**Hand-over note: patrol robot for a substation operator**

The customer runs substations and plant rooms and wants a wheeled inspection robot with a camera mast for its daily rounds: reading gauges and finding hot joints. Its own fitters repair the machines at its own cost. Battery and wheel drives must therefore come out on site with hand tools, with the mast left on. This is a premium product; a missed round costs more than a better part. Volume is 100 a year.

**Getting about**
- At most 900 mm long, 600 mm wide when driving straight, 1.0 m high with the mast down, and 70 kg (their lift table's limit).
- Turns on the spot in a 1 m aisle and moves off sideways, without scuffing the rubber insulating mats.
- 60 mm ground clearance everywhere; paved ground and concrete.
- 0.9 m/s; climbs 10° ramps and holds there after an emergency stop. Staff must be able to push it when its drives are off.

**Looking**
- Daylight and thermal pictures from any height between 0.95 and 1.4 m, reached within 10 s.
- The camera head stays within 150 mm of one spot, fore and aft, as it rises, so that pictures compare.
- Looks all round, 25° down and 45° up, and keeps its aim under a 50 N push.
- Carries another 0.5 kg sensor later.

**Power and surroundings**
- 48 V; five hours per charge at a mean 170 W; recharges unattended.
- Outdoors in rain and dust, -20 to 50 °C.

**Must fit**
Their navigation uses a 16-channel lidar, 103 mm across and 74 mm high, with a central 1/4-20 thread and two 4 mm pin holes 88.9 mm apart.

**Our side**
The maker is a small precision machine shop. It pays for an injection mould only where one tool serves several hundred pieces a year, and assembly is by hand.

---

## What the rounds ask of the machine

I size the chassis for the full 70 kg. Four wheels on a stiff frame can rock onto two, so one wheel may carry 35 kg × 9.81 = 343 N; I allow three times that for a drop off a kerb. On a 10° ramp the pull is 70 × 9.81 × sin 10° = 119 N. The mast carries a head of about 4.4 kg plus the 0.5 kg sensor.

## Turning in a 1 m aisle, and lifting the head straight

| Choice | Result at the brief's limits | Verdict |
|---|---|---|
| Skid steering | Scrubbing needs about 21 N m per wheel (70 × 9.81 × 0.8 × 0.238 m, over 4 × 0.203 m, × 0.132 m); tears at the mats | out |
| Two driven wheels and castors | Turns on the spot, cannot move sideways | out |
| Four wheels, each steered and driven | Any direction; eight motors | chosen |
| Telescopic column | Two moving stages would do, but their slides need sealing against wet grit and the cable must pay out 450 mm | out |
| One swinging bar, 720 mm, from a shoulder 0.58 m up | About 32 N m for the head alone, but it moves about 510 mm fore and aft; a shoulder high enough to cure that would stand in the rear view | out |
| Two folding stages, opened together | Head moves 110 mm; about 65 N m | chosen |

The wheels stand 476 mm apart lengthwise and 406 mm across. Each steering axis passes through the tyre's middle, so the ground's upward load on the wheel puts no steady moment on the steering bearing.

## One motor for both stages

The lower stage is 345 mm long and the upper 545 mm. Each is a parallelogram, so the post under the head stays upright. Two steel gear sectors in the elbow couple the stages one to one. A second motor there would have to hold 34 N m, which calls for the larger reducer. It would relieve the shoulder, but unit and motor put 2.5 kg on the elbow, need a second brake and servo board, and keep the head in line only by control.

The sectors have module 2 and a 35 mm pitch radius: 34 N m / 0.035 m = 0.97 kN at the teeth, shared by a bearing on each side. A horn on the beam stops the arm 2° beyond either end of its working range.

A slanted mast at the tail carries a beam forward over the deck. This leaves the nose free for the lidar and brings the head above the chassis.

## Torque, axis by axis

| Axis | Needs | Has |
|---|---|---|
| Wheel | 7.9 N m on the ramp with two wheels gripping (59.5 N × 0.132 m) | 10 rated, 25 peak |
| Steering | at most about 10 N m standing (343 N × 0.8 × 0.038 m) | 24 rated, 54 peak |
| Shoulder, mast down | 65 N m: head 42, upper stage 17, the rest 6 | 67 rated, 176 peak |
| Tilt | 0.3 N m for the sensor, its centre taken 30 mm above the camera case (4.9 N × 0.086 m × sin 50°), plus wind and the cases' own small imbalance | 3 rated |
| Pan | friction and wind | 1.5 rated |

Steering and shoulder use bought strain wave units. Their crossed roller bearings carry the wheel and the arm, and their hollow shafts pass the cables. Wheels use a 25 to 1 planetary reducer, with the hub in its own two bearings so that road loads stay off the gears.

Spring-applied brakes hold 0.5 × 25 = 12.5 N m at each wheel and 1 × 160 = 160 N m at the shoulder. Pan and tilt have single-start worms with a lead angle of 4°, which hold without power.

## Pieces for 100 robots a year

| Family | Material | Process and what it asks |
|---|---|---|
| Frame sides, cross plates, pan, battery box | 5052 and 6061 aluminium | laser, some bent; tabs and slots locate the frame |
| Pod housings, legs, mast, beam, bars, elbow, post, battery catches | 6061 | milled; open pockets with cutter radii |
| Motor housings, shields | 6061 | turned; seats that must run true share a chucking where they open the same way |
| Gear sectors | 42CrMo4 | hobbed, hardened |
| Pivot pins | stainless steel | turned |
| Body shell | ASA, 5 mm sheet | pressure formed in one piece, then routed |
| Pod covers, wheel trims | ASA | moulded, 400 of each a year; draft and even walls |
| Bumpers, sills, most arm covers | PA12 | printed in nylon powder, no tooling |
| Rims, drums | 5052 | spun |
| Camera cases | 6063 | sawn from extruded profile |

The shell is screwed down at the nose and slides at the tail. Over 632 mm and 40 K it moves 632 × 40 × 0.000072 = 1.8 mm against the aluminium; the tail slots allow 3.5 mm each way.

## Bought parts, power and cables

A 48 V, 20 Ah lithium iron phosphate pack stands low between the wheels: 960 Wh / 170 W = 5.6 h. Two copper contacts behind its box charge it at a dock. Reducers, motors, brakes, lidar, cameras, computer, foam-filled tyres and a 12-way slip ring are bought.

The stop button opens the drives' contactor and, by a second contact, the rail that feeds the brake coils, so the brakes close even while the motors generate. The key's third position lifts only the wheel brakes, for pushing. On the 10° ramp a freed robot pulls away with up to 119 N, and the key, 0.32 m above the floor, is too low to hold while walking. In that position the brakes therefore lift only while a button on a 1.5 m hand lead is pressed, and close once it is let go or unplugged. The lead is supplied loose and kept with the key; it plugs into a capped M12 socket above the key switch. Pushing this way is to be tried.

Wheel leads run down the hollow steering shafts and twist there through ±90°. The head's cable follows mast, beam, shoulder and bars under covers. Its lower plug is 10 mm across and passes the arm's 12 mm bores, so the cable can be replaced whole.

## Building it and getting back in

Wheel drives and pods are built on the bench and bolted to the frame. Battery box, electronics tray, shell and lidar follow, then the finished arm on four M8 screws and two dowels.

For the battery, the fitter opens the magnetic left door, unplugs the pack and takes out four screws. With its pack the box weighs 9.4 kg, too much for one hand while the other turns the last screw, so four catches under the pan carry its flange until he has it in both hands. Pushed 7 mm forward, it passes them through notches in the flange. The box comes down, moves another 8 mm forward to clear the charging contacts' block and leaves sideways between wheels steered to 90°. A wheel drive comes off its leg once the drum and the board under it are off and six M5 screws are out.

## Against the brief

| Target | Verdict |
|---|---|
| 900 × 600 × 1,000 mm | met: 794 over the stop button's guard, 518 over the pods, 873 with the mast down (914 with the cameras tilted fully up) |
| 70 kg | 55 kg was budgeted; the pieces add up to about 63 kg; to be weighed |
| Turn in 1 m | met: 866 mm circle, set by the guard |
| Sideways, no scuffing | sideways met; mats to be tested before release, as a wheel steered at rest still twists on them, and a turn on the spot cannot begin without that; if it scuffs them, the steering axis must move off the tyre's middle, so that the wheel rolls round it |
| 60 mm clearance | met: 69 mm under the screw heads of the wheel drums |
| 0.9 m/s | met: 1.04 m/s (1.25 turns/s × 0.83 m) |
| 10° ramp, hold, push | torque and brakes suffice, and the key with the hand button frees the wheels, but not their steering: the robot rolls only the way they stand, so how to turn them by hand, which removing a dead pack may need too, has to be worked out; tyre grip and pushing force to be tested |
| View from 0.95 to 1.4 m | met: lenses at 0.82 to 1.57 m |
| Within 10 s | 7.1 s for the whole range at 10°/s; to be tested loaded |
| Within 150 mm | met: 110 mm |
| All round, 25° down, 45° up | met except downward to the rear: ±180°, 30° and 50°; toward the rear the arm stands in the downward view, so the controller must first turn the robot on the spot for such pictures, which is still to be programmed |
| 50 N push | to be tested: 7.5 N m on the pan worm's wheel |
| 0.5 kg sensor | within the shoulder's rating by about 2 N m on estimated masses; to be tested |
| 5 h at 170 W | 5.6 h nominal, new and warm; 5 h takes 850 Wh, 89% of the charge, which such cells don't give at -20 °C or once aged, so a larger, lagged pack has to be worked out; mean draw and cold running to be tested |
| Unattended charging | missed until there is a dock: the robot has its contacts, but the dock's sprung ones, and how the robot finds them, are to be worked out |
| Rain, dust, -20 to 50 °C | to be tested |
| Lidar | met: seat with a 1/4-20 screw and two pins to match |
| Repair with the mast on | met for wheel drives, and for the battery while the wheels can still be driven to 90°; with a dead pack they may have to be turned by hand, which is open |
| Cost | not costed |

What I accept, or must leave open:
- There are no springs. On uneven ground a wheel may lift. Ramp torque and brakes are reckoned with two wheels gripping, but how far the raised head then rocks is open and to be tried on paving.
- The shoulder has little continuous margin. A lift lasts seconds, and the brake then holds.
- Steering has no hard stop; only the controller protects the twisting leads. Before release a stop just past ±90° has to be added between pod and steering arm.
- The shell comes off only after the arm. Doors and deck hatch give daily access.
- At 50° up, the camera cases clear the post by less than 1 mm, which tolerances or a push can use up. Either the tilt must end at the 45° asked for, which leaves 2.5 mm, or the post's top must come down.
- Body and mast shade the lidar to the rear; range sensors under the tail watch there. Whether the customer's navigation can do without that view has to be asked.

The model that follows has no charging dock, and of the hand lead it has only the socket on the robot.

design.py (build123d, millimetres) builds the pieces and their assembly, and ends with product, the parts list, where each made piece names the folder of its shop programs. Its other words: bodies: what moves as one, the first standing still; joins: how the copies of a body hold; joints: a tree, each at 0 in the pose drawn; loops: pins that close a linkage; couples: gears, screws, belts and cables; rolls: how it runs on the floor; cables: drawn only; order: each copy with the way it comes from, and how far; show: about six seconds of the product at work; along: threaded on before the wire is fixed; yearly: how many are made in a year; spec: the ratings, loads, sizes and flows of such a product; drives: what moves each axis; tools: tool points with their payload. Part 1 of 6:

FILE: design.py
import functools
import math

from build123d import *


HEADING = 90  # sizes run with x to the rear and -y to the robot's left; it stands turned by this, its nose toward -y

# ---------------------------------------------------------------- axes
AXLE_X, STEER_Y, AXLE_Z = 238, 203, 132
SHOULDER = (-72, 583)  # x, z
LOWER_L, LOWER_ANGLE = 345, 38  # the lower stage leans to the rear
UPPER_L, UPPER_ANGLE = 545, 29.5  # the upper stage comes forward again
PIVOT_X, PIVOT_Z = 35, 62  # from one bar's pivot to its partner's
LIFT_RANGE, LIFT_OVERRUN = (-25, 46), 2  # the hard stops lie so far outside the controller's range
TILT_Z = 1174

# ---------------------------------------------------------------- fits and fastenings
PRESS = 0.05  # pins in their bores
SLIP = 0.04  # play of spigots and hubs; on a bought part or a bearing's shaft it goes into the bore
BOND = 0.05  # glue line of stators, rotors, tubes and magnets
GRIP = 0.01  # bearing seats in aluminium
FOAM, FOAM_SQUEEZED = 1.5, 1  # gaskets and sealing tape
DOWEL_D, BUSH_D = 5, 7
SMALL_DOWEL_SEAT, SMALL_DOWEL_HOLE, DOWEL_HOLE = 3.98, 4.03, DOWEL_D + 0.03
SLIDE = 0.02  # g6 journals of the arm, which go into their bearings by hand
CLEAR = {2.5: 2.9, 3: 3.4, 4: 4.5, 5: 5.5, 6: 6.6, 8: 9}
PITCH = {2.5: 0.45, 3: 0.5, 4: 0.7, 5: 0.8, 6: 1, 8: 1.25}
SMALL_PILOT, TAPPING, PILOT = 2.3, 3.5, 2.8
BEARINGS = {"688": (8, 16, 5, 10.6), "6800": (10, 19, 5, 12.9), "6803": (17, 26, 5, 19.9), "6804": (20, 32, 7, 23.8), "6805": (25, 37, 7, 28.8)}  # bore, outside, width, inner ring
SEATS = {size: round(sizes[1] - GRIP, 2) for size, sizes in BEARINGS.items()}

# ---------------------------------------------------------------- frame
FRAME_Y, SIDE_T, FRAME_Z, FRAME_TOP, CHIN_Z = 106, 5, 232, 368, 290
INNER_Y = FRAME_Y - SIDE_T
BOX_X, BOX_Y, BOX_Z, BOX_TOP, BOX_T, BOX_R, BOX_FLANGE_T = (-145, 100), 78, 102, 230, 2, 14, 4  # battery box
BULKHEAD_T, TRAY_Z, TRAY_T, PAN_T = 8, 300, 3, 2
BULKHEAD_X = (BOX_X[0] - BULKHEAD_T / 2, BOX_X[1] + BULKHEAD_T / 2, 257)
BULKHEAD_SIDE_Z, TRAY_SCREW_Y, PAN_SCREW_Y, BOX_SCREW_Y = (250, 282), 84, 94, 80
TRAY_SCREWS, PAN_SCREWS, BOX_SCREWS = ([(x, way * y) for x in BULKHEAD_X[:count] for way in (-1, 1)] for y, count in ((TRAY_SCREW_Y, 3), (PAN_SCREW_Y, 3), (BOX_SCREW_Y, 2)))
FRONT_T, REAR_T, TIE_T, TIE_Z = 8, 12, 8, 293  # cross plates
FRONT_EDGE_X, REAR_EDGE_X, TIE_EDGE_X = (-286, -196, -176), (273, 287, 322, 336), (-AXLE_X - 12, -AXLE_X + 12)
TAB_L, TAB_PLAY = 4, 0.15  # each cross plate stands in a slot of either side
BULKHEAD_TAB_Z, FRONT_TAB_X, REAR_TAB_X, TIE_TAB_X = (259, 273), (-276, -262), (297, 312), (-AXLE_X - 4, -AXLE_X + 4)
POD_SPIGOT_D, POD_SPIGOT_Z, POD_DOWEL_Z, POD_DOWEL_HOLE = 20, 332, 311, 5.2
POD_SCREWS = [(x, POD_SPIGOT_Z + z) for x in (-14, 14) for z in (-19, 19)]
SILL_SCREWS = [(x, y) for x in (-90, -10, 30, 120) for y in (-130, 130)]
HOOD_SCREWS, TAIL_SCREWS = [(-284, y) for y in (-70, 70)], [(348, y) for y in (-56, 56)]
TAIL_SLOT = (10, 4.5)  # the shell is fixed at its nose and slides at its tail, as it shrinks or warms
NOSE_POSTS, TAIL_POSTS = [(x, y) for x in (-272, -180) for y in (-84, 84)], [(x, y) for x in (284, 340) for y in (-78, 78)]
BATTERY_X, BATTERY_SIZE = -22, (228, 144, 186)
BATTERY_SCREWS = [(x, y) for x in (-90, 90) for y in (-50, 50)]
CATCH_T, CATCH_LIP, BOX_SLIDE, CATCH_SCREWS = 8, (6, 9), 7, PAN_SCREWS[:4]  # each lip, so wide and so far in from its screw, holds the box until it is pushed so far forward
BATTERY_SOCKET = (14, 50, -66, -52)  # power and data, behind the left door
COMPUTER_AT, CONVERTER_AT, SWITCH_AT, POWER_AT, IMU_AT = (-78, 0), (175, 44), (175, -44), (52, 20), (232, -69)  # fuses, plugs and contactor lie between the doors
COMPUTER_SIZE, CONVERTER_SIZE, SWITCH_SIZE, IMU_SIZE = (124, 170, 50), (64, 80, 26), (64, 84, 28), (36, 30, 14)
SOCKET_PITCH, CONTACTOR_AT, CONTACTOR_PITCH, CONTACTOR_STUDS = 16, (66, -64), 46.3, (-9, 9)
CONTACTOR_SCREWS = [(CONTACTOR_AT[0] + way * CONTACTOR_PITCH / 2, CONTACTOR_AT[1]) for way in (-1, 1)]
PAN_GROMMET, TRAY_GROMMET = dict(at=(119.5, 0), hole=16, bore=12), dict(at=(232, 72), hole=20, bore=15)  # the charging leads' way
POWER_BOARD, STANDOFF = (100, 110), 6
POWER_PLUGS = {"battery": (-41, -8), "charger": (0, 47), "converter": (-41, 30), "computer": (-41, -30), "key": (41, 34), "stop": (41, -34), "head": (41, 12), "lift": (41, -12),
               "front left": (-22, -47), "rear left": (22, -47), "front right": (-24, 47), "rear right": (24, 47), "contactor": (0, -12), "link": (22, 2), "mode": (0, -47), "resistor": (-41, 12)}
SUPERVISOR_BOARD, SUPERVISOR_AT = (44, 96), (232, 0)
SUPERVISOR_PLUGS = {"rail": (-14.5, 28), "coil": (-16, 10), "link": (-17.5, -8), "pack": (-17.5, -22), "feedback": (-17.5, -34), "head": (17.5, 28), "tail": (17.5, -12), "nose": (17.5, -29)}
BOARD_T = 1.6
CHARGER_L, CHARGER_Y, CHARGER_Z, CHARGER_GAP = 35, 70, (120, BOX_TOP), 1  # it hangs from the pan, and the box slides down past it
BOX_MIDDLE_Z, BOX_DRAINS = (BOX_Z + BOX_T + BOX_TOP) / 2, [(BOX_X[0] + 5.5, y) for y in (-40, 40)] + [(BOX_X[1] - 5.5, y) for y in (-40, 40)]
CHARGER_SCREWS = [(x, y) for x in (113, 127) for y in (-55, 55)]
CONTACT_Y, CONTACT_Z, CONTACT_SIZE, CONTACT_PITCH = 26, 176, (36, 56, 4), 32
CONTACT_SCREWS = [(way * CONTACT_Y, CONTACT_Z + z * CONTACT_PITCH / 2) for way in (-1, 1) for z in (-1, 1)]
CONTACT_FIXINGS, CONTACT_TERMINALS = CONTACT_SCREWS[::2], CONTACT_SCREWS[1::2]  # each upper screw clamps contact, sleeve and lug with no plastic between them
CHARGER_WALL, SLEEVE_D, SLEEVE_HOLE, TERMINAL_BORE = 4, 7, 7.3, 4.3
LUG_D, LUG_T, LUG_L, LUG_BARREL, LUG_BARREL_Z, LUG_ANGLE = 8, 0.8, 12, (3.2, 5), 1.7, 45  # ring lug DIN 46234 4-1, turned toward the grommet
LIDAR_X, LIDAR_D, LIDAR_Z, LIDAR_H, SEAT_PCD = -230, 103, 421, 74, 90
LIDAR_THREAD, LIDAR_DOWELS, LIDAR_DOWEL_SEAT = (6.35, 1.27), [(0, way * 88.9 / 2) for way in (-1, 1)], 3.98  # the lidar's own mount: 1/4-20 and two pins
STOP_AT, KEY_AT, PUSH_AT = (-40, 322), (40, 322), (40, 352)  # y, z on the tail; the hand lead for pushing plugs in above the key
GUARD_GAP, GUARD_T, GUARD_OUT = 82, 6, 42  # a cheek on either side of the stop button takes knocks and lets a palm in
NOSE_FLOOR, TAIL_FLOOR, FAN_AT, FAN_SIZE, FAN_PITCH = CHIN_Z - 7, CHIN_Z - 5, (306, 0), (60, 60, 25), 50
FAN_SCREWS = [(FAN_AT[0] + i * FAN_PITCH / 2, FAN_AT[1] + j * FAN_PITCH / 2) for i in (-1, 1) for j in (-1, 1)]
RESISTOR_AT, RESISTOR_SIZE, RESISTOR_EARS = (195, -30), (66, 27, 25), [(-17.5, -18.5), (17.5, 18.5)]
RESISTOR_SCREWS = [(RESISTOR_AT[0] + x, RESISTOR_AT[1] + y) for x, y in RESISTOR_EARS]
SOCKET_L, SOCKET_NOSE = 14, 8
M12 = dict(body=12.5, thread=12, pitch=1, nut=15, length=40)  # circular connectors, IEC 61076-2
SLIM = dict(body=9, thread=8, pitch=0.75, nut=10, length=33)  # the head cable's lower plug passes every bore of the arm
RANGERS, RANGER_SIZE, RANGER_PITCH, RANGER_DIP = {"nose": (-208, 40), "tail": (358, 42)}, (24, 28, 20), 38, 20  # x and y of a pair of range sensors under each bumper
ARM_SOCKET_X, ARM_SOCKETS = 286, {"Lift": (-26, 340), "Head": (26, 340)}  # y, z; the arm is unplugged under the tail
ARM_PLUGS = {"Lift": M12, "Head": SLIM}
SOCKET_BLOCK_SCREWS = [(ARM_SOCKET_X - SOCKET_L / 2, y) for y in (-42, 42)]

# ---------------------------------------------------------------- shell
WALL, COVER_WALL, DRAFT = 3, 2.5, 1
ROOF = [  # x, crown, upper crease y and z, height of the lower crease
    (-385, 354, 68, 352, 333), (-330, 382, 78, 379, 355), (-275, 404, 81, 401, 375), (-220, 425, 82, 421, 396), (-165, 443, 84, 439, 416),
    (-110, 454, 86, 450, 433), (-55, 456, 86, 453, 440), (0, 456, 85, 453, 442), (55, 456, 83, 453, 443), (110, 456, 80, 453, 443),
    (165, 456, 76, 453, 443), (220, 452, 71, 449, 438), (275, 433, 68, 430, 418), (330, 411, 66, 408, 396), (385, 388, 64, 385, 372)]
ROOF_SPANS = ((-385, -55), (-55, 165), (165, 385))  # bonnet, deck and tail
SILL_Y, SILL_Z, FLANK_LEAN, KEEL_Y = 188, 276, 26, 148
PLAN = [(-370, 0), (-366, 71), (-292, 200), (349, 200), (383, 66)]  # right half, seen from above
FRONT_ARCH = [(-312, 200), (-312, 358), (-270, 381), (-244, 387), (-186, 387), (-72, 280), (-122, 230), (-122, 200)]
REAR_ARCH = [(152, 200), (152, 230), (106, 270), (182, 368), (214, 386), (280, 386), (390, 366), (390, 200)]
NOSE_LIP_Z, TAIL_X, ARCH_R = 340, 268, 12
SHELL_EDGE = [(-420, NOSE_LIP_Z), (-310, NOSE_LIP_Z), (-308, 360), *FRONT_ARCH[2:5], (-68, SILL_Z), (111, SILL_Z), *REAR_ARCH[3:6], (380, FRAME_TOP), (420, FRAME_TOP)]
PANEL = [(-66, 287), (38, 287), (104, 362), (94, 380), (26, 433), (-98, 429), (-196, 396), (-180, 392)]  # x, z
PANEL_WINDOW, WINDOW_R, RECESS_R = [(-56, 305), (28, 305), (84, 366), (20, 417), (-94, 413), (-150, 396)], 7, 2
PANEL_MAGNETS, PANEL_MAGNET = [(-40, 296), (26, 296), (82, 378), (-30, 423), (-165, 397)], (8, 2)
PANEL_T, DOOR_SEAL, DOOR_GRIP = 1, (0.4, 2.9), [(-22, 285), (8, 285), (8, 294), (-22, 294)]  # tape so far outside the window; a hollow behind the lower edge to lift the door by
STRIP = [(-328, 76), (-240, 79), (-150, 82), (-96, 87), (-40, 96), (8, 102), (30, 106), (96, 133)]  # light strip, x and y
STRIP_W, STRIP_T, STRIP_LEAD = 9, 1.6, (-8, 100)
DECK_X, DECK_Y, DECK_Z, DECK_T = (-98, 166), 64, 463, 3
DECK_SCREW_X, DECK_SCREW_Y, NUT_STRIP = (-84, 34, 152), 54, (10, 3)
DECK_SCREWS = [(x, way * DECK_SCREW_Y) for x in DECK_SCREW_X for way in (-1, 1)]
SHELF_X, SHELF_Z, BLEND_R = (-126, -60), 457, 5
FORMER_Y, FORMER_WEB, FORMER_BOND = INNER_Y - 5, 8, 0.1
TERRACE_D, TERRACE_Z, LIDAR_HOLE = 118, 415, 100  # the lidar's seat overhangs a level terrace, which drains toward the nose
SEAT_FLANGE_D, SEAT_FLANGE_Z, LIDAR_SEAL_T = 113, 417, 3
MAST_SLOT, MAST_CABLES = (274, 375, 22), (370, 13)  # from and to x, half width; x and y
BOOT_X, BOOT_AT, BOOT_SLOPE, BOOT_T, BOOT_GRIP = (266, 380), (330, 410.6), 22, 2, 0.3  # a rubber sheet on the roof shuts the slot
HATCH, HATCH_SEAL = (DECK_X[0] + 22, DECK_X[1] - 22, 22 - DECK_Y, DECK_Y - 22), (2.5, 6.5)  # under the deck plate, with its tape so far outside

# ---------------------------------------------------------------- units that several joints share
STEER_GEAR = dict(od=84, ft=7, pcd=74, hole=3.5, body=64, depth=28.5, out_z=20, length=56.5, bore=19, shaft=24, out_d=54, out_pcd=40, out_m=3, in_d=32, in_pcd=25.5)
LIFT_GEAR = dict(od=115, ft=9, pcd=102, hole=4.5, body=90, depth=27.5, out_z=21, length=55.5, bore=29, shaft=35, out_d=76, out_pcd=57, out_m=4, in_d=42, in_pcd=35.5)
SMALL_MOTOR = dict(od=60, stack=10, length=19, gap_d=43, bore=33, rim=1.8)
LARGE_MOTOR = dict(od=85, stack=13, length=24, gap_d=63, bore=51, rim=2.2)
WHEEL_BRAKE = dict(od=46, length=19, pcd=40, bore=6, hub=11)
LIFT_BRAKE = dict(od=60, length=19, pcd=52, bore=25, hub=31)
SERVO_D, SERVO_PCD, SERVO_HOLE = 76, 68, 16
SERVO_PLUGS = {  # all lie flat and open toward the rim, 11 high at most: place, the way it faces, how far from there and how high its wires leave the mated plug
    "bus in": ((0, -30), 270, 14, 3.7), "bus out": ((19, 25), 90, 14, 3.7), "motor": ((-22.5, 17.8), 90, 17, 2.6), "halls": ((31.5, 9), 0, 6, 2.4), "brake": ((-10.3, 31), 90, 6, 2.4)}
MATED_H = 17.5  # an upright plug on the power board
HYBRID, TRUNK, LEAD, THIN = 6, 5, 3, 1.5  # cables
CORE, CORES_W = 1.7, 5.4  # a single PTFE core of 0.75 mm2, and the way for three side by side
WHEEL_LEADS_R, LIFT_LEADS_R = 26, 36  # where the motors' leads come out
TUBE_D, TUBE_BORE, TUBE_BUSH = 16, 12, (18, 10)
TUBE_SEAT, TUBE_FLAT, TUBE_SET_L = 7, 7.4, 6  # a set screw on a flat holds each tube, which draws out with its magnet and goes back at the same angle
OUTPUT_SPIGOT, OUTPUT_RELIEF = 0.9, 1.5  # into the sharp-edged recess of a strain wave unit's output, and round its input shaft
MAGNET_D, MAGNET_T, WHEEL_MAGNET_T, MAGNET_GAP = 25, 4, 3, 0.7  # the gap lies between magnet and board
SENSOR_R = 15  # the angle sensor hangs under the board beside the magnet's rim, in 125 to 150 mT radial and 48 to 58 mT tangential

# ---------------------------------------------------------------- steering pod, about its axis, +y outward
POD_AF, POD_Z, POD_TOP, POD_BAND, POD_CROWN_Z, POD_CROWN_AF = 108, 298, 386, (346, 357), 370, 86
POD_SEAT, POD_HOUSING_TOP, POD_HOUSING_D = 312, 364, 82
POD_FOOT_Y = FRAME_Y - STEER_Y
POD_EARS, POD_EAR_Z = [(-49, 0), (49, 0)], (342, 346)
POD_STATOR_Z, POD_BOARD_Z, POD_SEAL_T = 350, POD_HOUSING_TOP + 5, 2
POD_MAGNET_Z = POD_BOARD_Z - MAGNET_GAP - MAGNET_T
OUTPUT_Z = POD_SEAT - STEER_GEAR["out_z"]
STEER_ARM_Z, LEG_Y, LEG_W = 272, (-60, -42), 36
LEG_HEAD_Y, LEG_HEAD_H, ARM_GROOVE, TUBE_SET_ANGLE = -70, 22, (9, 8), 15
LEG_SCREWS, LEG_DOWELS = [(-11, -49), (11, -49), (0, -62)], [(-12, -62), (12, -62)]  # the dowels set the toe and take the steering torque

# ---------------------------------------------------------------- wheel drive, z outward from the tyre's middle
TYRE_D, TYRE_W, RIM_D, RIM_W, TREAD_BLOCKS = 2 * AXLE_Z, 76, 196, 66, 40
DRUM_D, DRUM_END, DRUM_T, DRUM_SCREW_Z = 122, -120, 2, -64
DRUM_SCREW_ANGLES, DRUM_SEAL_Z, DRUM_SEAL_D = (30, 150, 270), (-73, -68), 114
LEG_GROOVE, LEG_CABLE = [(-4.5, 42, 4.4), (4.5, 42, 4.4)], [(60, -48), (45, -56)]  # where the cable dives into the drum
CASE_D, CASE_END, FLANGE_D, FLANGE_PCD, SPLIT_Z = 76, -76, 100, 88, -36  # motor housing
WHEEL_STATOR_Z, SHIELD_Z, WHEEL_BOARD_Z = -54, -79, -104
MOTOR_SEAT = BEARINGS["688"][1] + SLIP / 2  # the bearings come on the shaft and slide into their seats, with retaining compound
WHEEL_MAGNET_Z = WHEEL_BOARD_Z + MAGNET_GAP
WHEEL_SHAFT_END, WHEEL_MAGNET_BORE = WHEEL_MAGNET_Z + WHEEL_MAGNET_T, 10
PLANET_D, PLANET_L, PLANET_PCD, HUB_HEX = 60, 24, 48, 14
HUB_BEARING_Z, HUB_SEAL_Z, HUB_FACE, HUB_PILOT, HUB_PCD = (-15, -2), 13, 22, 40, 56
DISC_T, RIM_BEND, RIM_FLANGE_D = 3, 3, 208
TRIM_TOP, TRIM_WALL, TRIM_SCREW_R = 40, 2.2, 75  # a driver passes the drum
DISC_Z = HUB_FACE + DISC_T
RIM_LIP_T, RIM_LIP_BORE, RIM_LIP_PCD, CLINCH_HOLE = 2.5, 160, 172, 5.4  # the outer half of the split rim
RIM_RING_Z, RIM_RING_BORE, RIM_LOBES, RIM_LOBE_PCD = (-27, -25), 174, 15, 166
SPOKES, SLOT_W, FORK_R, TRIM_R = 5, 30, 63, 92.5

# ---------------------------------------------------------------- mast, beam and shoulder
MAST_Y, MAST_SEAT = 20, 486
MAST = [(298, FRAME_TOP), (362, FRAME_TOP), (362, 420), (283, MAST_SEAT), (198, MAST_SEAT), (221, 457, 4), (280, 437.5, 6.5), (280, 424, 4), (298, 400, 10)]
MAST_FOOT_SCREWS, MAST_TOP_SCREWS = [(x, y) for x in (309, 351) for y in (-11, 11)], [(x, y) for x in (238, 266) for y in (-13, 13)]
MAST_FOOT_DOWELS, MAST_TOP_DOWELS = [(305, 0), (355, 0)], [(216, 14), (252, -14)]
FAIRING_Y, FAIRING_X, FAIRING_SCREW_Z = 27, 382, (406.5, 416.5)
FAIRING = [(222.5, 558), (228, 558), (FAIRING_X, 434), (FAIRING_X, 370), (284, 370), (284, 428), (243, 470), (222.5, 474)]
BEAM_Y, BEAM_NOSE, BEAM_END, BEAM_TOP, BEAM_CHIN, TONGUE_Z = (-35, 20), -104, 222, 547, 499, 506
BEAM_SCREWS, BEAM_DOWELS, BEAM_CABLE = [(-94, 510), (-74, 510), (-22, 510), (14, 510), (14, 534)], [(-4, 508), (-2, 530)], (-50, 510)
BEAM_LID_SCREWS, BEAM_CABLE_D = [(x, y) for x in (40, 115, 190) for y in (-30, 15)], 16  # both cables pass with their plugs on
LIFT_SEAT_Y, BRACKET_T = BEAM_Y[0], 20
LIFT_CASE_D, LIFT_CASE_END, LIFT_STATOR_Z, LIFT_PLATE_T, LIFT_BOARD_Z = 94, -66, -36, 8, -96  # along y from the reducer's seat
LIFT_MAGNET_Z = LIFT_BOARD_Z + MAGNET_GAP
HORN_Y, HORN_R, PIN_BOSS_Z, STOP_BAY, STOP_BAY_R, STOP_BAY_Y = (-7, 5), 42, 537.5, (202.5, 292.5), 37.5, 6.5  # a horn on the beam stands in a bay of the main bar's hub
BEAM_SIDE_HOLES, COVER_SEAL_W = [(212, 497), (212, 535)], 5.5
HOUSING_AF, HOUSING_Y = 120, (LIFT_SEAT_Y, -184, -196)

# ---------------------------------------------------------------- bars, each along x from its rear or lower pivot
MAIN_Y, MAIN_W, MAIN_HUB_AF, MAIN_FLOOR = (-8, 16), 52, 88, -3.5  # the hub is as wide as the reducer's output asks
LINK_Y, LINK_W = (22, 38), 34
BAR_Y, BAR_W, EYE_D, RAIL = (55, 71), 36, 36, 6
MAIN_GROOVE = 14  # only as wide and deep as the cable needs: the bar bears the head's sway as torsion
CHANNEL_SEAL_X, CHANNEL_CABLE_Y, MAIN_TUBE_Y, MAIN_SET_Y = (LOWER_L - 58, LOWER_L - 48), -2, -5, -10
MAIN_COVER_SCREWS = [(x, z) for x in (100, LOWER_L - 26) for z in (-(MAIN_W - RAIL) / 2, (MAIN_W - RAIL) / 2)]
TOP_HUB = [(-25, 11), (-11, 25), (14, 25), (28, BAR_W / 2, 9)]
TOP_COVER_SCREWS = [(x, z) for x in (36, 270, UPPER_L - 46) for z in (-(BAR_W - RAIL) / 2, (BAR_W - RAIL) / 2)]
LOW_COVER_SCREWS = [(x, z) for x in (140, 295, 450) for z in (-(BAR_W - RAIL) / 2, (BAR_W - RAIL) / 2)]
HUB_LID_SCREWS = [(-39, 0), (28, -28), (28, 28)]
PIN_D, PIN_PCD, PIN_SEAT, COLLAR_T, CAP_T = 17, 10, 16, 2, 5
SECTOR_M, SECTOR_Z, SECTOR_TEETH, SECTOR_Y, SECTOR_HUB, SECTOR_BOSS, SECTOR_PCD = 2, 35, 11, (25, 42), 40, 27.5, 35  # each sector lies between two bearings
ELBOW_Y, ELBOW_TAIL_Y, PIN_NECK, SHAFT_NECK = (17, 53), (40, 53), 19, 21
SHAFT_D, SHAFT_HEX, SHAFT_NOSE = 25, 22, 20  # the hexagon bears over the sector's whole width: 35 MPa under the folded arm's 34 N m
SECTOR_MARKS, ELBOW_CAP = ((28, 0), (22, -180 / SECTOR_Z)), (30, 4)  # radius and angle of the holes under a tooth and a gap, which meet; the pin's end cap
ELBOW_BEARING_Y = (SECTOR_Y[0] - BEARINGS["6805"][2], SECTOR_Y[1] + BEARINGS["6805"][2])  # their outer faces
PIN_FLANGE_Y, SHAFT_FLANGE_Y = SECTOR_Y[0] - PIN_NECK, SECTOR_Y[1] + SHAFT_NECK
ELBOW_CASE = [(-61, 30), (-49, 42), (49, 42), (61, 30)]  # upper half
ELBOW_ROOM = [(-55.5, 8.5), (-44, 20), (-44, 38.5), (44, 38.5), (44, 20), (55.5, 8.5)]  # its ends cradle the sectors' hubs until the shafts are in
ELBOW_LID_SCREWS, ELBOW_DOWELS = [(x, z) for x in (-52, 52) for z in (-29, 29)], [(-55, -19), (55, 19)]
ELBOW_COVER_SCREWS, ELBOW_COVER_T = [(2, 33), (22, -35)], 3
POST_Y, POST_TOP, POST_FRONT, POST_T = (-13.5, 35), 82, -21.5, 1.5
POST_COVER_TOP = POST_TOP - 1  # the camera cases' lids swing over this edge when they look up
POST = [(POST_FRONT, -4), (-10, -17), (15, -17), (34, 14), (52, 54), (52, POST_TOP), (POST_FRONT, POST_TOP)]
POST_SIDE_SCREWS, POST_FRONT_SCREWS, POST_SET_Z = [(-4, 74), (29, 74)], [(12, 74), (12, 16)], (69, 77)

# ---------------------------------------------------------------- head, from where pan and tilt axes cross
HEAD_X, HEAD_Y, HEAD_FLOOR, HEAD_TOP, CHEEK_T, BASE_T = (-86, 92), 45, -54, 59, 8, 6  # the floor runs square to the rear, under the pan stepper
CHEEK_X, CHEEK_Y = (-70, 76), HEAD_Y - CHEEK_T
CHEEK_SCREW_X, HEAD_CEILING = (-58, 64), HEAD_TOP - 3
CHEEK_TOP, ROOF_PAD_D = HEAD_CEILING - FOAM_SQUEEZED, 6  # a pad round each of the cover's screws sets the squeeze of the tape on the cheeks
ROOF_RIB_W, ROOF_RIB_H, ROOF_RIB_GAP = 4, 7, 0.5  # a rib beside each cheek keeps the cover's roof flat on that tape
NECK_Z, SPINDLE_D, SPINDLE_FOOT_D, TILT_BORE = -84, 25, 20, 16
SKIRT_SCREWS = [(-40, -8), (27, -22)]
WORM_M, WORM_D, WORM_WHEEL_Z, WORM_H, WORM_HALF, PAN_WORM_ANGLE = 1, 14, 40, 22, 7, -20
WORM_PLAY = 0.03  # on the worm's thread and on the wheel's teeth
WORM_A = (WORM_D + WORM_M * WORM_WHEEL_Z) / 2
WORM_SEAT = BEARINGS["6800"][1] + SLIP  # retaining compound holds the bearing against the worm's thrust
WORM_BEARING_X, WORM_SET_X, STEPPER_X, STEPPER_S, STEPPER_P = 19, 34, 48, 42, 31  # NEMA 17 face
WORM_FOOT_SCREWS = [(34, WORM_A + y) for y in (-7, 7)]
WORM_DOWELS, WORM_DOWEL_IN, WORM_FOOT_SUNK = [(21.5, WORM_A), (41, WORM_A)], 6, 2.4  # two dowels set the mesh and take a knock on the head
HOME_MAGNET, HOME_ANGLE, HOME_Z, HOME_LUG = (4, 2), 270, 9, (11, -23)  # a magnet in each worm wheel passes a Hall switch at 0 degrees
HEAD_BOARD, HEAD_BOARD_X = (46, 68), -48
HEAD_PLUGS = {"supply": (18, 0), "pan": (3, -29), "tilt": (3, 29), "cameras": (18, -17), "wiper": (18, 17)}
CASE_Y, CASE_H, CASE_X, CASE_FRONT, CASE_WALL, CASE_CHAMFER, LID_T = (56, 150), 98, (-32, 78), -73, 2.5, 11, 3
CASE_PORTS = [(y, z) for y in (CASE_Y[0] + 9, CASE_Y[1] - 9) for z in (9 - CASE_H / 2, CASE_H / 2 - 9)]
LID_X, BEZEL_X = CASE_X[1] + FOAM_SQUEEZED, CASE_X[0] - FOAM_SQUEEZED
CASE_Z, CASE_HUB_D, CASE_HUB_PCD = 7, 50, 39  # the cases sit a little above the tilt axis
HUB_SCREW_Y, HUB_SCREW_ANGLES = CASE_Y[0] - 5, (270, 180)  # two screws at right angles draw each hub onto the tilt shaft
LENS_Y, LENS_Z, WINDOW_D, WINDOW_T = 110, 0, 44, 3
HOOD_X, HOOD_T, HOOD_SCREWS_X, HOOD_SKIRT, HOOD_CORNER = (-83, 97), 1.5, (-18, 32), 22, 7
SLED_T, SLED_Z, SLED_W = 2, -28, 44
SLED_STUDS, CAMERA_SCREWS = [(y, 0) for y in (-12, 12)], [(x, y) for x in (-20, 30) for y in (-14, 14)]
WIPER_AT, WIPER_L, WIPER_SWEEP, SENSOR_AT, WIPER_PITCH = (-77, -28), 70, 80, (-97, 40), 15


def toward(length, angle, start=(0, 0)):
    return start[0] + length * math.cos(math.radians(angle)), start[1] + length * math.sin(math.radians(angle))


ELBOW_A = toward(LOWER_L, LOWER_ANGLE, SHOULDER)  # main bar and its sector
ELBOW_B = (ELBOW_A[0] + 2 * PIVOT_X, ELBOW_A[1])  # top bar and its sector
ELBOW_C = (ELBOW_A[0] + PIVOT_X, ELBOW_A[1] - PIVOT_Z)  # both guide bars
LINK_FOOT = (SHOULDER[0] + PIVOT_X, SHOULDER[1] - PIVOT_Z)
WRIST_TOP, WRIST_LOW = toward(UPPER_L, 180 - UPPER_ANGLE, ELBOW_B), toward(UPPER_L, 180 - UPPER_ANGLE, ELBOW_C)
POST_TOP_Z = WRIST_LOW[1] + POST_TOP - TILT_Z
SECTOR_A_ANGLE = -sum(LIFT_RANGE) / 2  # the teeth mesh in their middle at half lift
SECTOR_B_ANGLE = 180 - SECTOR_A_ANGLE + 180 / SECTOR_Z
HORN_ANGLES = (STOP_BAY[0] + LOWER_ANGLE + LIFT_RANGE[1] + LIFT_OVERRUN, STOP_BAY[1] + LOWER_ANGLE + LIFT_RANGE[0] - LIFT_OVERRUN)

# ================================================================ features that many pieces use
ADD, CUT, KEEP = Mode.ADD, Mode.SUBTRACT, Mode.INTERSECT
CENTRE = [(0, 0)]
AXES = {"x": (1, 0, 0), "y": (0, 1, 0), "z": (0, 0, 1)}


def spot(axis, level, u=0, v=0):
    """The point at that level along the axis; u and v are the other two coordinates in the order x, y, z."""
    return {"x": (level, u, v), "y": (u, level, v), "z": (u, v, level)}[axis]


def level_plane(axis, level):
    return {"x": Plane.YZ.offset(level), "y": Plane.XZ.offset(-level), "z": Plane.XY.offset(level)}[axis]


def ring_of(pcd, count, start=0, centre=(0, 0)):
    return [toward(pcd / 2, start + 360 * k / count, centre) for k in range(count)]


def corners_of(size, inset, centre=(0, 0)):
    return [(centre[0] + i * (size[0] / 2 - inset), centre[1] + j * (size[1] / 2 - inset)) for i in (-1, 1) for j in (-1, 1)]


def both_sides(half):
    """A closed outline from its half at positive v."""
    return [*half, *[(u, -v, *rest) for u, v, *rest in reversed(half) if v]]


def outline(points, radius=0):
    """A polygon with rounded corners; a third number gives that corner its own radius."""
    with BuildSketch(mode=Mode.PRIVATE) as sketch:
        with BuildLine():
            Polyline(*[p[:2] for p in points], close=True)
        make_face()
        for u, v, *own in points:
            if size := (own[0] if own else radius):
                fillet(sketch.vertices().sort_by_distance((u, v, 0))[0], size)
    return sketch.sketch


def rectangle(u0, u1, v0, v1, radius=0):
    return outline([(u0, v0), (u1, v0), (u1, v1), (u0, v1)], radius)


def regular(flats, sides, start=0, centre=(0, 0)):
    return ring_of(flats / math.cos(math.pi / sides), sides, start, centre)


def inset(points, by):
    """A polygon's corners with each side moved inward."""
    turn = math.copysign(1, sum(a[0] * b[1] - b[0] * a[1] for a, b in zip(points, points[1:] + points[:1])))
    moved = []
    for before, here, after in zip(points[-1:] + points[:-1], points, points[1:] + points[:1]):
        a, b = (Vector(*here[:2]) - Vector(*before[:2])).normalized(), (Vector(*after[:2]) - Vector(*here[:2])).normalized()
        shift = Vector(-a.Y - b.Y, a.X + b.X) * (turn * by / (1 + a.dot(b)))
        moved.append((here[0] + shift.X, here[1] + shift.Y))
    return moved


def blended(radius, *shapes):
    """Sketches joined into one, with a cutter's radius where they meet."""
    with BuildSketch(mode=Mode.PRIVATE) as sketch:
        add(list(shapes))
        own = [v.center() for shape in shapes for v in shape.vertices()]
        fillet([v for v in sketch.vertices() if all((v.center() - p).length > 0.01 for p in own)], radius)
    return sketch.sketch


def disc(d, at=(0, 0)):
    with BuildSketch(mode=Mode.PRIVATE) as sketch:
        with Locations(at):
            Circle(d / 2)
    return sketch.sketch


def slot(length, width, at=(0, 0)):
    with BuildSketch(mode=Mode.PRIVATE) as sketch:
        with Locations(at):
            SlotOverall(length, width)
    return sketch.sketch


def prism(sketch, start, end, axis="z", mode=ADD):
    extrude(level_plane(axis, min(start, end)) * sketch, abs(end - start), dir=AXES[axis], mode=mode)


def drafted(sketch, start, end, axis="z", mode=ADD, angle=DRAFT):
    """A prism that narrows from start to end, for a mould; a negative angle widens it."""
    extrude(level_plane(axis, start) * sketch, abs(end - start), dir=Vector(AXES[axis]) * math.copysign(1, end - start), taper=angle, mode=mode)


def pins(d, start, end, at=CENTRE, mode=ADD):
    """Bosses or core pins along z, d across at start and widening toward end."""
    wide = d + 2 * abs(end - start) * math.tan(math.radians(0.6))
    with Locations(*[(*p, (start + end) / 2) for p in at]):
        Cone(*((d / 2, wide / 2) if end > start else (wide / 2, d / 2)), abs(end - start), mode=mode)


def tapered(sections, axis="z", mode=ADD):
    """A faceted body through (level, sketch) pairs."""
    loft([(level_plane(axis, level) * sketch).face() for level, sketch in sections], ruled=True, mode=mode)


def rods(d, start, end, at=CENTRE, axis="z", mode=ADD):
    with Locations(*[Plane(spot(axis, (start + end) / 2, *p), z_dir=AXES[axis]) for p in at]):
        Cylinder(d / 2, abs(end - start), mode=mode)


def holes(d, start, end, at=CENTRE, axis="z"):
    rods(d, start, end, at, axis, CUT)


def lead_in(d, level, way, at=CENTRE, axis="z", size=0.5):
    """A 90 degree cone at the mouth of a hole that runs in along way, +1 or -1."""
    with Locations(*[Plane(spot(axis, level + way * size / 2, *p), z_dir=Vector(AXES[axis]) * way) for p in at]):
        Cone(d / 2 + size, d / 2, size, mode=CUT)


def sunk_holes(m, start, end, at, axis="z"):
    """Clearance holes for ISO 10642 screws, whose heads lie flush at start."""
    holes(CLEAR[m], start, end, at, axis)
    lead_in(CLEAR[m], start, math.copysign(1, end - start), at, axis, (2.24 * m - CLEAR[m]) / 2)


def radial_holes(d, outer, inner, level, angles, sunk=0):
    """Holes that point at the z axis."""
    planes = [Plane((*toward(outer, a), level), z_dir=(*toward(-1, a), 0)) for a in angles]
    with Locations(*planes):
        Cylinder(d / 2, outer - inner, align=(Align.CENTER, Align.CENTER, Align.MIN), mode=CUT)
        if sunk:
            Cone(sunk / 2, d / 2, (sunk - d) / 2, align=(Align.CENTER, Align.CENTER, Align.MIN), mode=CUT)


def turned(profile, mode=ADD):
    """Revolves (diameter, z) corners about z; a third number chamfers that corner."""
    with BuildSketch(Plane.XZ, mode=Mode.PRIVATE) as section:
        with BuildLine():
            Polyline(*[(p[0] / 2, p[1]) for p in profile], close=True)
        make_face()
        for d, z, *size in profile:
            if size:
                chamfer(section.vertices().sort_by_distance((d / 2, z, 0))[0], size[0])
    revolve(section.sketch, Axis.Z, mode=mode)


def bent(line, thickness, radius):
    """The section of a bent sheet: line is its outer face, running anticlockwise."""
    inner = inset([*line], thickness)
    for k, other in ((0, 1), (-1, -2)):
        along = (Vector(*line[other]) - Vector(*line[k])).normalized() * (1 if k == 0 else -1)
        inner[k] = (line[k][0] - along.Y * thickness, line[k][1] + along.X * thickness)
    return outline([line[0], *[(*p, radius + thickness) for p in line[1:-1]], line[-1], inner[-1], *[(*p, radius) for p in inner[-2:0:-1]], inner[0]])


def involute_teeth(module, teeth, backlash, first, last):
    """The outline of teeth first to last, tooth 0 on +x; a sector closes through its centre."""
    pitch_r = module * teeth / 2
    base, tip, root = pitch_r * math.cos(math.radians(20)), pitch_r + module, pitch_r - 1.25 * module

    def half_angle(r):
        roll = math.acos(base / max(r, base))
        return math.degrees((math.pi * module - 2 * backlash) / (4 * pitch_r) + math.tan(math.radians(20)) - math.radians(20) - math.tan(roll) + roll)

    radii, step, whole = (root, (root + tip) / 2, tip), 360 / teeth, last - first + 1 == teeth
    with BuildSketch(mode=Mode.PRIVATE) as sketch:
        with BuildLine():
            for k in range(first, last + 1):
                rising, falling = ([toward(r, k * step + way * half_angle(r)) for r in radii] for way in (-1, 1))
                ThreePointArc(*rising)
                ThreePointArc(*falling)
                RadiusArc(falling[-1], rising[-1], tip)
                if k < last or whole:
                    RadiusArc(toward(root, (k + 1) * step - half_angle(root)), falling[0], root)
            if not whole:
                for way in (-1, 1):
                    Polyline(toward(root, way * (last * step + half_angle(root))), toward(root, way * (last + 0.5) * step), (0, 0))
        make_face()
    return sketch.sketch


# ================================================================ frame
def make_frame_side():
    with BuildPart() as side:
        prism(outline([(-300, CHIN_Z), (-178, CHIN_Z), (-160, FRAME_Z), (TAIL_X, FRAME_Z), (TAIL_X, CHIN_Z), (346, CHIN_Z), (346, FRAME_TOP + 3), (-300, FRAME_TOP + 3)], 2), 0, SIDE_T, "y")
        prism(outline([(-140, FRAME_TOP + 4), (-100, TRAY_Z, 14), (100, TRAY_Z, 14), (140, FRAME_TOP + 4)]), 0, SIDE_T, "y", CUT)  # open behind the door
        for x0, x1 in ((-130, -30), (-14, 86)):  # lightening windows
            prism(rectangle(x0, x1, 254, 278, 10), 0, SIDE_T, "y", CUT)
        for x in (-AXLE_X, AXLE_X):
            holes(POD_SPIGOT_D, 0, SIDE_T, [(x, POD_SPIGOT_Z)], "y")
            holes(CLEAR[6], 0, SIDE_T, [(x + u, z) for u, z in POD_SCREWS], "y")
            holes(POD_DOWEL_HOLE, 0, SIDE_T, [(x, POD_DOWEL_Z)], "y")
        for x0, x1, z0, z1 in SIDE_SLOTS:
            prism(rectangle(x0 - TAB_PLAY, x1 + TAB_PLAY, z0 - TAB_PLAY, z1 + TAB_PLAY), 0, SIDE_T, "y", CUT)
        holes(CLEAR[4], 0, SIDE_T, SIDE_SCREWS, "y")
        holes(CLEAR[6], 0, SIDE_T, REAR_SCREWS, "y")
    return side.part


SIDE_SCREWS = [(x, z) for x in BULKHEAD_X for z in BULKHEAD_SIDE_Z] + [(x, FRAME_TOP - FRONT_T / 2) for x in FRONT_EDGE_X] + [(x, TIE_Z + TIE_T / 2) for x in TIE_EDGE_X]
REAR_SCREWS = [(x, FRAME_TOP - REAR_T / 2) for x in REAR_EDGE_X]  # they carry the whole arm
SIDE_SLOTS = [(x - BULKHEAD_T / 2, x + BULKHEAD_T / 2, *BULKHEAD_TAB_Z) for x in BULKHEAD_X] + [
    (*TIE_TAB_X, TIE_Z, TIE_Z + TIE_T), (*FRONT_TAB_X, FRAME_TOP - FRONT_T, FRAME_TOP + 4), (*REAR_TAB_X, FRAME_TOP - REAR_T, FRAME_TOP + 4)]
TAB_Y = INNER_Y + TAB_L


def make_bulkhead():
    half = BULKHEAD_T / 2
    with BuildPart() as plate:
        prism(rectangle(-INNER_Y, INNER_Y, FRAME_Z, TRAY_Z, 1) + rectangle(-TAB_Y, TAB_Y, *BULKHEAD_TAB_Z, 1), -half, half, "x")
        for way in (-1, 1):
            holes(4, way * INNER_Y, way * (INNER_Y - 14), [(0, z) for z in BULKHEAD_SIDE_Z], "y")
            holes(4, FRAME_Z, FRAME_Z + 11, [(0, way * y) for y in (PAN_SCREW_Y, BOX_SCREW_Y)])
            holes(4, TRAY_Z, TRAY_Z - 11, [(0, way * TRAY_SCREW_Y)])
    return plate.part


def make_cross_tie():
    """Keeps the frame's sides from twisting under the front pods."""
    with BuildPart() as tie:
        prism(rectangle(-AXLE_X - 18, -AXLE_X + 18, -INNER_Y, INNER_Y, 1) + rectangle(*TIE_TAB_X, -TAB_Y, TAB_Y, 1), TIE_Z, TIE_Z + TIE_T)
        for way in (-1, 1):
            holes(4, way * INNER_Y, way * (INNER_Y - 12), [(x, TIE_Z + TIE_T / 2) for x in TIE_EDGE_X], "y")
    return tie.part


def make_front_plate():
    low = FRAME_TOP - FRONT_T
    with BuildPart() as plate:
        prism(rectangle(-296, -166, -INNER_Y, INNER_Y, 2) + rectangle(*FRONT_TAB_X, -TAB_Y, TAB_Y, 1), low, FRAME_TOP)
        holes(74, low, FRAME_TOP, [(LIDAR_X, 0)])
        for way in (-1, 1):
            prism(rectangle(-258, -206, way * 58, way * 88, 10), low, FRAME_TOP, mode=CUT)
            holes(4, way * INNER_Y, way * (INNER_Y - 12), [(x, low + FRONT_T / 2) for x in FRONT_EDGE_X], "y")
        holes(CLEAR[4], low, FRAME_TOP, ring_of(SEAT_PCD, 4, 45, (LIDAR_X, 0)))
        holes(CLEAR[3], low, FRAME_TOP, HOOD_SCREWS)
        holes(4, low, FRAME_TOP, NOSE_POSTS)
    return plate.part


def make_rear_plate(slots=True):
    low = FRAME_TOP - REAR_T
    with BuildPart() as plate:
        prism(outline(both_sides([(266, INNER_Y), (346, INNER_Y), (362, 50)]), 2) + rectangle(*REAR_TAB_X, -TAB_Y, TAB_Y, 1), low, FRAME_TOP)
        holes(CLEAR[8], low, FRAME_TOP, MAST_FOOT_SCREWS)
        holes(DOWEL_HOLE, low, FRAME_TOP, MAST_FOOT_DOWELS)
        for x, y in TAIL_SCREWS if slots else []:
            prism(slot(*TAIL_SLOT, (x, y)), low, FRAME_TOP, mode=CUT)
        holes(4, low, FRAME_TOP, TAIL_POSTS + SOCKET_BLOCK_SCREWS)
        for way in (-1, 1):
            holes(6, way * INNER_Y, way * (INNER_Y - 16), REAR_SCREWS, "y")
    return plate.part


def make_belly_pan():
    low = FRAME_Z - PAN_T
    with BuildPart() as pan:
        prism(outline(both_sides([(-162, FRAME_Y), (-118, FRAME_Y), (-118, KEEL_Y), (148, KEEL_Y), (148, FRAME_Y), (TAIL_X + 3, FRAME_Y)]), 3), low, FRAME_Z)
        prism(rectangle(*BOX_X, -BOX_Y, BOX_Y, BOX_R), low, FRAME_Z, mode=CUT)
        holes(CLEAR[4], low, FRAME_Z, PAN_SCREWS + BOX_SCREWS + SILL_SCREWS + RESISTOR_SCREWS + CHARGER_SCREWS)
        holes(PAN_GROMMET["hole"], low, FRAME_Z, [PAN_GROMMET["at"]])
    return pan.part


def make_box_wall():
    """One side of the battery box with half of each end; the other is the same sheet upside down."""
    half = (BOX_X[1] - BOX_X[0]) / 2
    with BuildPart() as wall:
        prism(bent([(half, 0), (half, BOX_Y), (-half, BOX_Y), (-half, 0)], BOX_T, BOX_R - BOX_T), BOX_Z + BOX_T, BOX_TOP)
    return wall.part


def make_box_flange():
    """The box hangs on it. With the pack unplugged behind the left door and four screws out it rests on the catches; pushed forward it comes down with the battery, and leaves sideways between wheels steered to 90 degrees, their drums outward."""
    low = BOX_TOP - BOX_FLANGE_T
    with BuildPart() as flange:
        prism(rectangle(BULKHEAD_X[0] - 7, BULKHEAD_X[1] + 7, -BOX_SCREW_Y - 8, BOX_SCREW_Y + 8, 6), low, BOX_TOP)
        prism(rectangle(BOX_X[0] - 0.2, BOX_X[1] + 0.2, -BOX_Y - 0.2, BOX_Y + 0.2, BOX_R + 0.2), low, BOX_TOP, mode=CUT)
        prism(rectangle(BOX_X[1] - 6, BOX_X[1] + CHARGER_L, -CHARGER_Y - 2, CHARGER_Y + 2), low, BOX_TOP, mode=CUT)  # passes the charging block
        holes(CLEAR[4], low, BOX_TOP, BOX_SCREWS)
        half = CATCH_LIP[0] / 2 + 0.7
        for x, y in CATCH_SCREWS:  # notches that pass the catches
            prism(rectangle(x + BOX_SLIDE - half, x + BOX_SLIDE + half, y - math.copysign(CATCH_LIP[1] + 0.5, y), y), low, BOX_TOP, mode=CUT)
    return flange.part


def make_box_catch():
    """It hangs under the belly pan, about one of the pan's screws, its lip toward the box."""
    (width, reach), foot = CATCH_LIP, rectangle(-6, 6, -5, 5, 1)
    with BuildPart() as catch:
        prism(foot, -CATCH_T, 0)
        prism(blended(1.5, foot, rectangle(-width / 2, width / 2, -reach, 0, 1)), -CATCH_T, -BOX_FLANGE_T - 0.5)
        holes(CLEAR[4], -CATCH_T, 0)
    return catch.part


def make_box_floor():
    with BuildPart() as floor:
        prism(rectangle(*BOX_X, -BOX_Y, BOX_Y, BOX_R), BOX_Z, BOX_Z + BOX_T)
        holes(CLEAR[6], BOX_Z, BOX_Z + BOX_T, [(BATTERY_X + x, y) for x, y in BATTERY_SCREWS])
        holes(3.5, BOX_Z, BOX_Z + BOX_T, BOX_DRAINS)
    return floor.part


TRAY_UNITS = [(COMPUTER_AT, COMPUTER_SIZE), (CONVERTER_AT, CONVERTER_SIZE), (SWITCH_AT, SWITCH_SIZE), (IMU_AT, IMU_SIZE)]


def make_tray():
    top = TRAY_Z + TRAY_T
    with BuildPart() as tray:
        prism(outline(both_sides([(-158, INNER_Y - 3), (196, INNER_Y - 3), (208, INNER_Y - 9), (BULKHEAD_X[2] + 8, INNER_Y - 9)]), 6), TRAY_Z, top)
        holes(CLEAR[4], TRAY_Z, top, TRAY_SCREWS)
        holes(CLINCH_HOLE, TRAY_Z, top, CONTACTOR_SCREWS)
        holes(CLEAR[3], TRAY_Z, top, [p for at, size in TRAY_UNITS for p in corners_of(size, 6, at)])
        holes(3, TRAY_Z, top, corners_of(POWER_BOARD, 5, POWER_AT) + corners_of(SUPERVISOR_BOARD, 4, SUPERVISOR_AT))
        prism(rectangle(-122, -34, -60, 60, 12), TRAY_Z, top, mode=CUT)  # air for the computer
        x0, x1, y0, y1 = BATTERY_SOCKET
        prism(rectangle(BATTERY_X + x0 - 3, BATTERY_X + x1 + 3, y0 - 4, y1 + 4, 6), TRAY_Z, top, mode=CUT)  # the battery's plugs
        (x, y), throat = TRAY_GROMMET["at"], TRAY_GROMMET["hole"] / 2 - 0.7  # the grommet slides in from the edge with the leads in it
        prism(disc(TRAY_GROMMET["hole"], (x, y)) + rectangle(x - throat, x + throat, y, INNER_Y), TRAY_Z, top, mode=CUT)
    return tray.part

def make_charging_block():
    x0, x1 = BOX_X[1] + CHARGER_GAP, BOX_X[1] + CHARGER_L
    side = [(x0, CHARGER_Z[0]), (x1 - 12, CHARGER_Z[0]), (x1, CHARGER_Z[0] + 14), (x1, CHARGER_Z[1]), (x0, CHARGER_Z[1])]
    with BuildPart() as block:
        prism(outline(side), -CHARGER_Y, CHARGER_Y, "y")
        chamfer(block.edges().filter_by(Axis.Z).group_by(Axis.X)[-1], 3)
        prism(outline([(x0 - 1, z) if x < x0 + 5 else (x, z) for x, z in inset(side, CHARGER_WALL)]), CHARGER_WALL - CHARGER_Y, CHARGER_Y - CHARGER_WALL, "y", CUT)
        rods(10, CHARGER_Z[1] - 15, CHARGER_Z[1], CHARGER_SCREWS)
        holes(PILOT, CHARGER_Z[1] - 15, CHARGER_Z[1], CHARGER_SCREWS)
        holes(CLEAR[4], x1 - CHARGER_WALL, x1, CONTACT_FIXINGS, "x")
        holes(SLEEVE_HOLE, x1 - CHARGER_WALL, x1, CONTACT_TERMINALS, "x")
        holes(PAN_GROMMET["hole"] + 6, CHARGER_Z[1] - CHARGER_WALL, CHARGER_Z[1], [PAN_GROMMET["at"]])
    return block.part


def make_charging_contact():
    w, h, t = CONTACT_SIZE
    with BuildPart() as contact:
        prism(rectangle(-w / 2, w / 2, -h / 2, h / 2, 4), 0, t, "x")
        sunk_holes(4, t, 0, [(0, z * CONTACT_PITCH / 2) for z in (-1, 1)], "x")
    return contact.part


def make_socket_block():
    """Hangs under the rear plate and holds the sockets of the arm's two cables."""
    front, top = ARM_SOCKET_X - SOCKET_L, FRAME_TOP - REAR_T
    with BuildPart() as block:
        prism(outline([(-36, 330, 6), (36, 330, 6), (36, top - 4), (48, top - 4), (48, top), (-48, top), (-48, top - 4), (-36, top - 4)]), front, ARM_SOCKET_X, "x")
        prism(rectangle(-16, 16, 326, top - 4, 3), front, ARM_SOCKET_X, "x", CUT)
        for name, at in ARM_SOCKETS.items():
            holes(ARM_PLUGS[name]["body"] + 0.1, front, ARM_SOCKET_X, [at], "x")
        holes(CLEAR[4], top - 4, top, SOCKET_BLOCK_SCREWS)
    return block.part


def make_lidar_seat():
    top, flange = LIDAR_Z - FRAME_TOP, SEAT_FLANGE_Z - FRAME_TOP
    with BuildPart() as seat:
        turned([(82, 0, 0.5), (98, 0, 0.5), (98, flange), (SEAT_FLANGE_D, flange), (SEAT_FLANGE_D, top, 2.5), (CLEAR[6], top), (CLEAR[6], top - 5), (82, top - 5)])
        holes(4, 0, 11, ring_of(SEAT_PCD, 4, 45))
        holes(LIDAR_DOWEL_SEAT, top - 6, top, LIDAR_DOWELS)
        holes(14, top - 5, top, [(28, 0)])  # the lidar's cable
    return seat.part


# ================================================================ shell
def flank_y(z):
    return SILL_Y - (z - SILL_Z) * math.tan(math.radians(FLANK_LEAN))


def flank_plane(side=1):
    """Lies on the flank, facing out; its x is the robot's."""
    lean = math.radians(FLANK_LEAN)
    return Plane((0, side * SILL_Y, SILL_Z), x_dir=(1, 0, 0), z_dir=(0, side * math.cos(lean), math.sin(lean)))


def on_flank(points, side=1):
    return [(x, -side * (z - SILL_Z) / math.cos(math.radians(FLANK_LEAN))) for x, z in points]


def roof_section(x, crown, y1, z1, z2, depth):
    y2, drop = flank_y(z2), depth * (1.02 if crown > 450 else 1.1)
    with BuildSketch(Plane.YZ.offset(x), mode=Mode.PRIVATE) as section:
        with BuildLine():
            ThreePointArc((-y1, z1 - drop), (0, crown - drop), (y1, z1 - drop))
            for way in (-1, 1):
                far = (way * (y2 + 0.6 * (y2 - y1)), z2 - 0.8 * (z1 - z2) - 1.2 * drop)
                ThreePointArc((way * y1, z1 - drop), (way * y2, z2 - 1.1 * drop), far)
                Line(far, (way * 260, 220))
            Line((-260, 220), (260, 220))
        make_face()
    return section.sketch.face()


@functools.cache
def hull(depth=0):
    """The body's outer form, or what lies so deep inside it."""
    with BuildPart() as form:
        for start, end in ROOF_SPANS:
            loft([roof_section(*station, depth) for station in ROOF if start <= station[0] <= end])
        half = [(KEEL_Y - 12, FRAME_Z - 9), (SILL_Y - 7, SILL_Z - 19), (SILL_Y, SILL_Z), (flank_y(480), 480)]
        section = inset([*half, *[(-y, z) for y, z in reversed(half)]], depth)
        prism(outline([(*p, 30 if k in (1, 6) else 0) for k, p in enumerate(section)]), -400, 400, "x", KEEP)
        tapered([(z, outline(inset(both_sides(PLAN), depth + (z - NOSE_LIP_Z) * math.tan(math.radians(DRAFT))))) for z in (FRAME_Z - (10 if depth > 0 else 0), 480)], mode=KEEP)
    return form.part


def strip_band(side):
    """The light strip's track seen from above; it narrows where it runs down the steep flank."""
    halves = [STRIP_W / 2 * (0.62 if x > 20 else 1) for x, y in STRIP]
    rim = [(x, side * (y + h)) for (x, y), h in zip(STRIP, halves)] + [(x, side * (y - h)) for (x, y), h in zip(STRIP[::-1], halves[::-1])]
    return outline([(x, y, 0 if x in (STRIP[0][0], STRIP[-1][0]) else 40) for x, y in rim])


def make_light_strip(side=1):
    with BuildPart() as strip:
        prism(strip_band(side), 340, 480)
        add(hull(-STRIP_T), mode=KEEP)
        add(hull(), mode=CUT)
    return strip.part


def plinth(x0, x1, y, top, depth):
    """A level step on the roof, whose sides slope at 45 degrees."""
    return [(top - depth - drop, rectangle(x0 - by, x1 + by, -y - by, y + by, 15 + by)) for drop in (14, 0) for by in [1 + drop - 0.4 * depth]]


def round_hatch(by):
    x0, x1, y0, y1 = HATCH
    return rectangle(x0 - by, x1 + by, y0 - by, y1 + by, 10 + by)


def below_shell():
    with BuildPart() as room:
        prism(outline([*[(x, z, ARCH_R if z > NOSE_LIP_Z and x < 300 else 0) for x, z in SHELL_EDGE], (SHELL_EDGE[-1][0], 200), (SHELL_EDGE[0][0], 200)]), -260, 260, "y")
    return room.part


def flank_pocket(points, side, by, depth, corner=RECESS_R):
    """What the router takes out of the flank, so far outside those corners."""
    with BuildPart() as pocket:
        extrude(flank_plane(side).offset(-depth) * outline(inset(on_flank(points, side), -by), by + (WINDOW_R if points == PANEL_WINDOW else 4)), depth + 2, dir=flank_plane(side).z_dir)
        if corner:
            fillet(pocket.faces().sort_by(Axis((0, 0, 0), flank_plane(side).z_dir))[0].edges(), corner)
    return pocket.part


DOOR_TIERS = {"seal's bed": (PANEL_WINDOW, DOOR_SEAL[1] + RECESS_R, PANEL_T + FOAM_SQUEEZED), "door's recess": (PANEL, RECESS_R + 0.2, PANEL_T), "grip": (DOOR_GRIP, 0, PANEL_T + 1)}


def door_windows():
    with BuildPart() as windows:
        prism(outline(PANEL_WINDOW, WINDOW_R), -SILL_Y, SILL_Y, "y")
    return windows.part


@functools.cache
def shell_form(depth=0):
    """The shell before it is hollowed and trimmed, or what lies so deep inside it."""
    level, blend = TERRACE_Z - depth, BLEND_R + depth
    top, floor = (TERRACE_D / 2 + way * (0.5 + 0.6 * depth) for way in (-1, 1))
    with BuildPart() as steps:
        tapered(plinth(*SHELF_X, DECK_Y + DECK_Z - SHELF_Z, SHELF_Z, depth))
        tapered(plinth(*DECK_X, DECK_Y, DECK_Z, depth))
        with Locations((LIDAR_X, 0, level)):
            Cone(top + 24, top, 40, align=(Align.CENTER, Align.CENTER, Align.MAX))
    with BuildPart() as hollow:
        with Locations((LIDAR_X, 0, level)):
            Cone(floor + 2, floor + 26, 40, align=(Align.CENTER, Align.CENTER, Align.MIN))
        fillet(hollow.edges().sort_by(Axis.Z)[0], blend)
    with BuildPart() as form:
        add([hull(depth), steps.part])
        feet = [edge for edge in new_edges(hull(depth), steps.part, combined=form.part) if edge.bounding_box().size.Z > 0.01 or edge.center().X > LIDAR_X]
        fillet(feet, blend)
        add(hollow.part, mode=CUT)
    return form.part


def mast_slot():
    x0, x1, y = MAST_SLOT
    return rectangle(x0, x1, -y, y, 7)


def make_shell():
    """One thermoformed sheet; its edge and its openings are routed."""
    with BuildPart() as shell:
        add(shell_form())
        add([shell_form(WALL), below_shell(), door_windows()], mode=CUT)
        for points, by, depth in DOOR_TIERS.values():
            add([flank_pocket(points, side, by, depth) for side in (-1, 1)], mode=CUT)
        with Locations(*[flank_plane(side) * Pos(*p) for side in (-1, 1) for p in on_flank(PANEL_MAGNETS, side)]):
            Cylinder((PANEL_MAGNET[0] + 0.1) / 2, 2 * WALL + 1, mode=CUT)
        prism(round_hatch(0) + mast_slot() + disc(LIDAR_HOLE, (LIDAR_X, 0)), 380, DECK_Z, mode=CUT)
        prism(round_hatch(HATCH_SEAL[1] + 0.5) - round_hatch(HATCH_SEAL[0] - 0.5), DECK_Z - FOAM_SQUEEZED, DECK_Z, mode=CUT)  # groove for the sealing tape
        holes(CLEAR[4], 400, DECK_Z, DECK_SCREWS + [(STRIP_LEAD[0], side * STRIP_LEAD[1]) for side in (-1, 1)])  # the last two pass the light strips' leads
    return shell.part
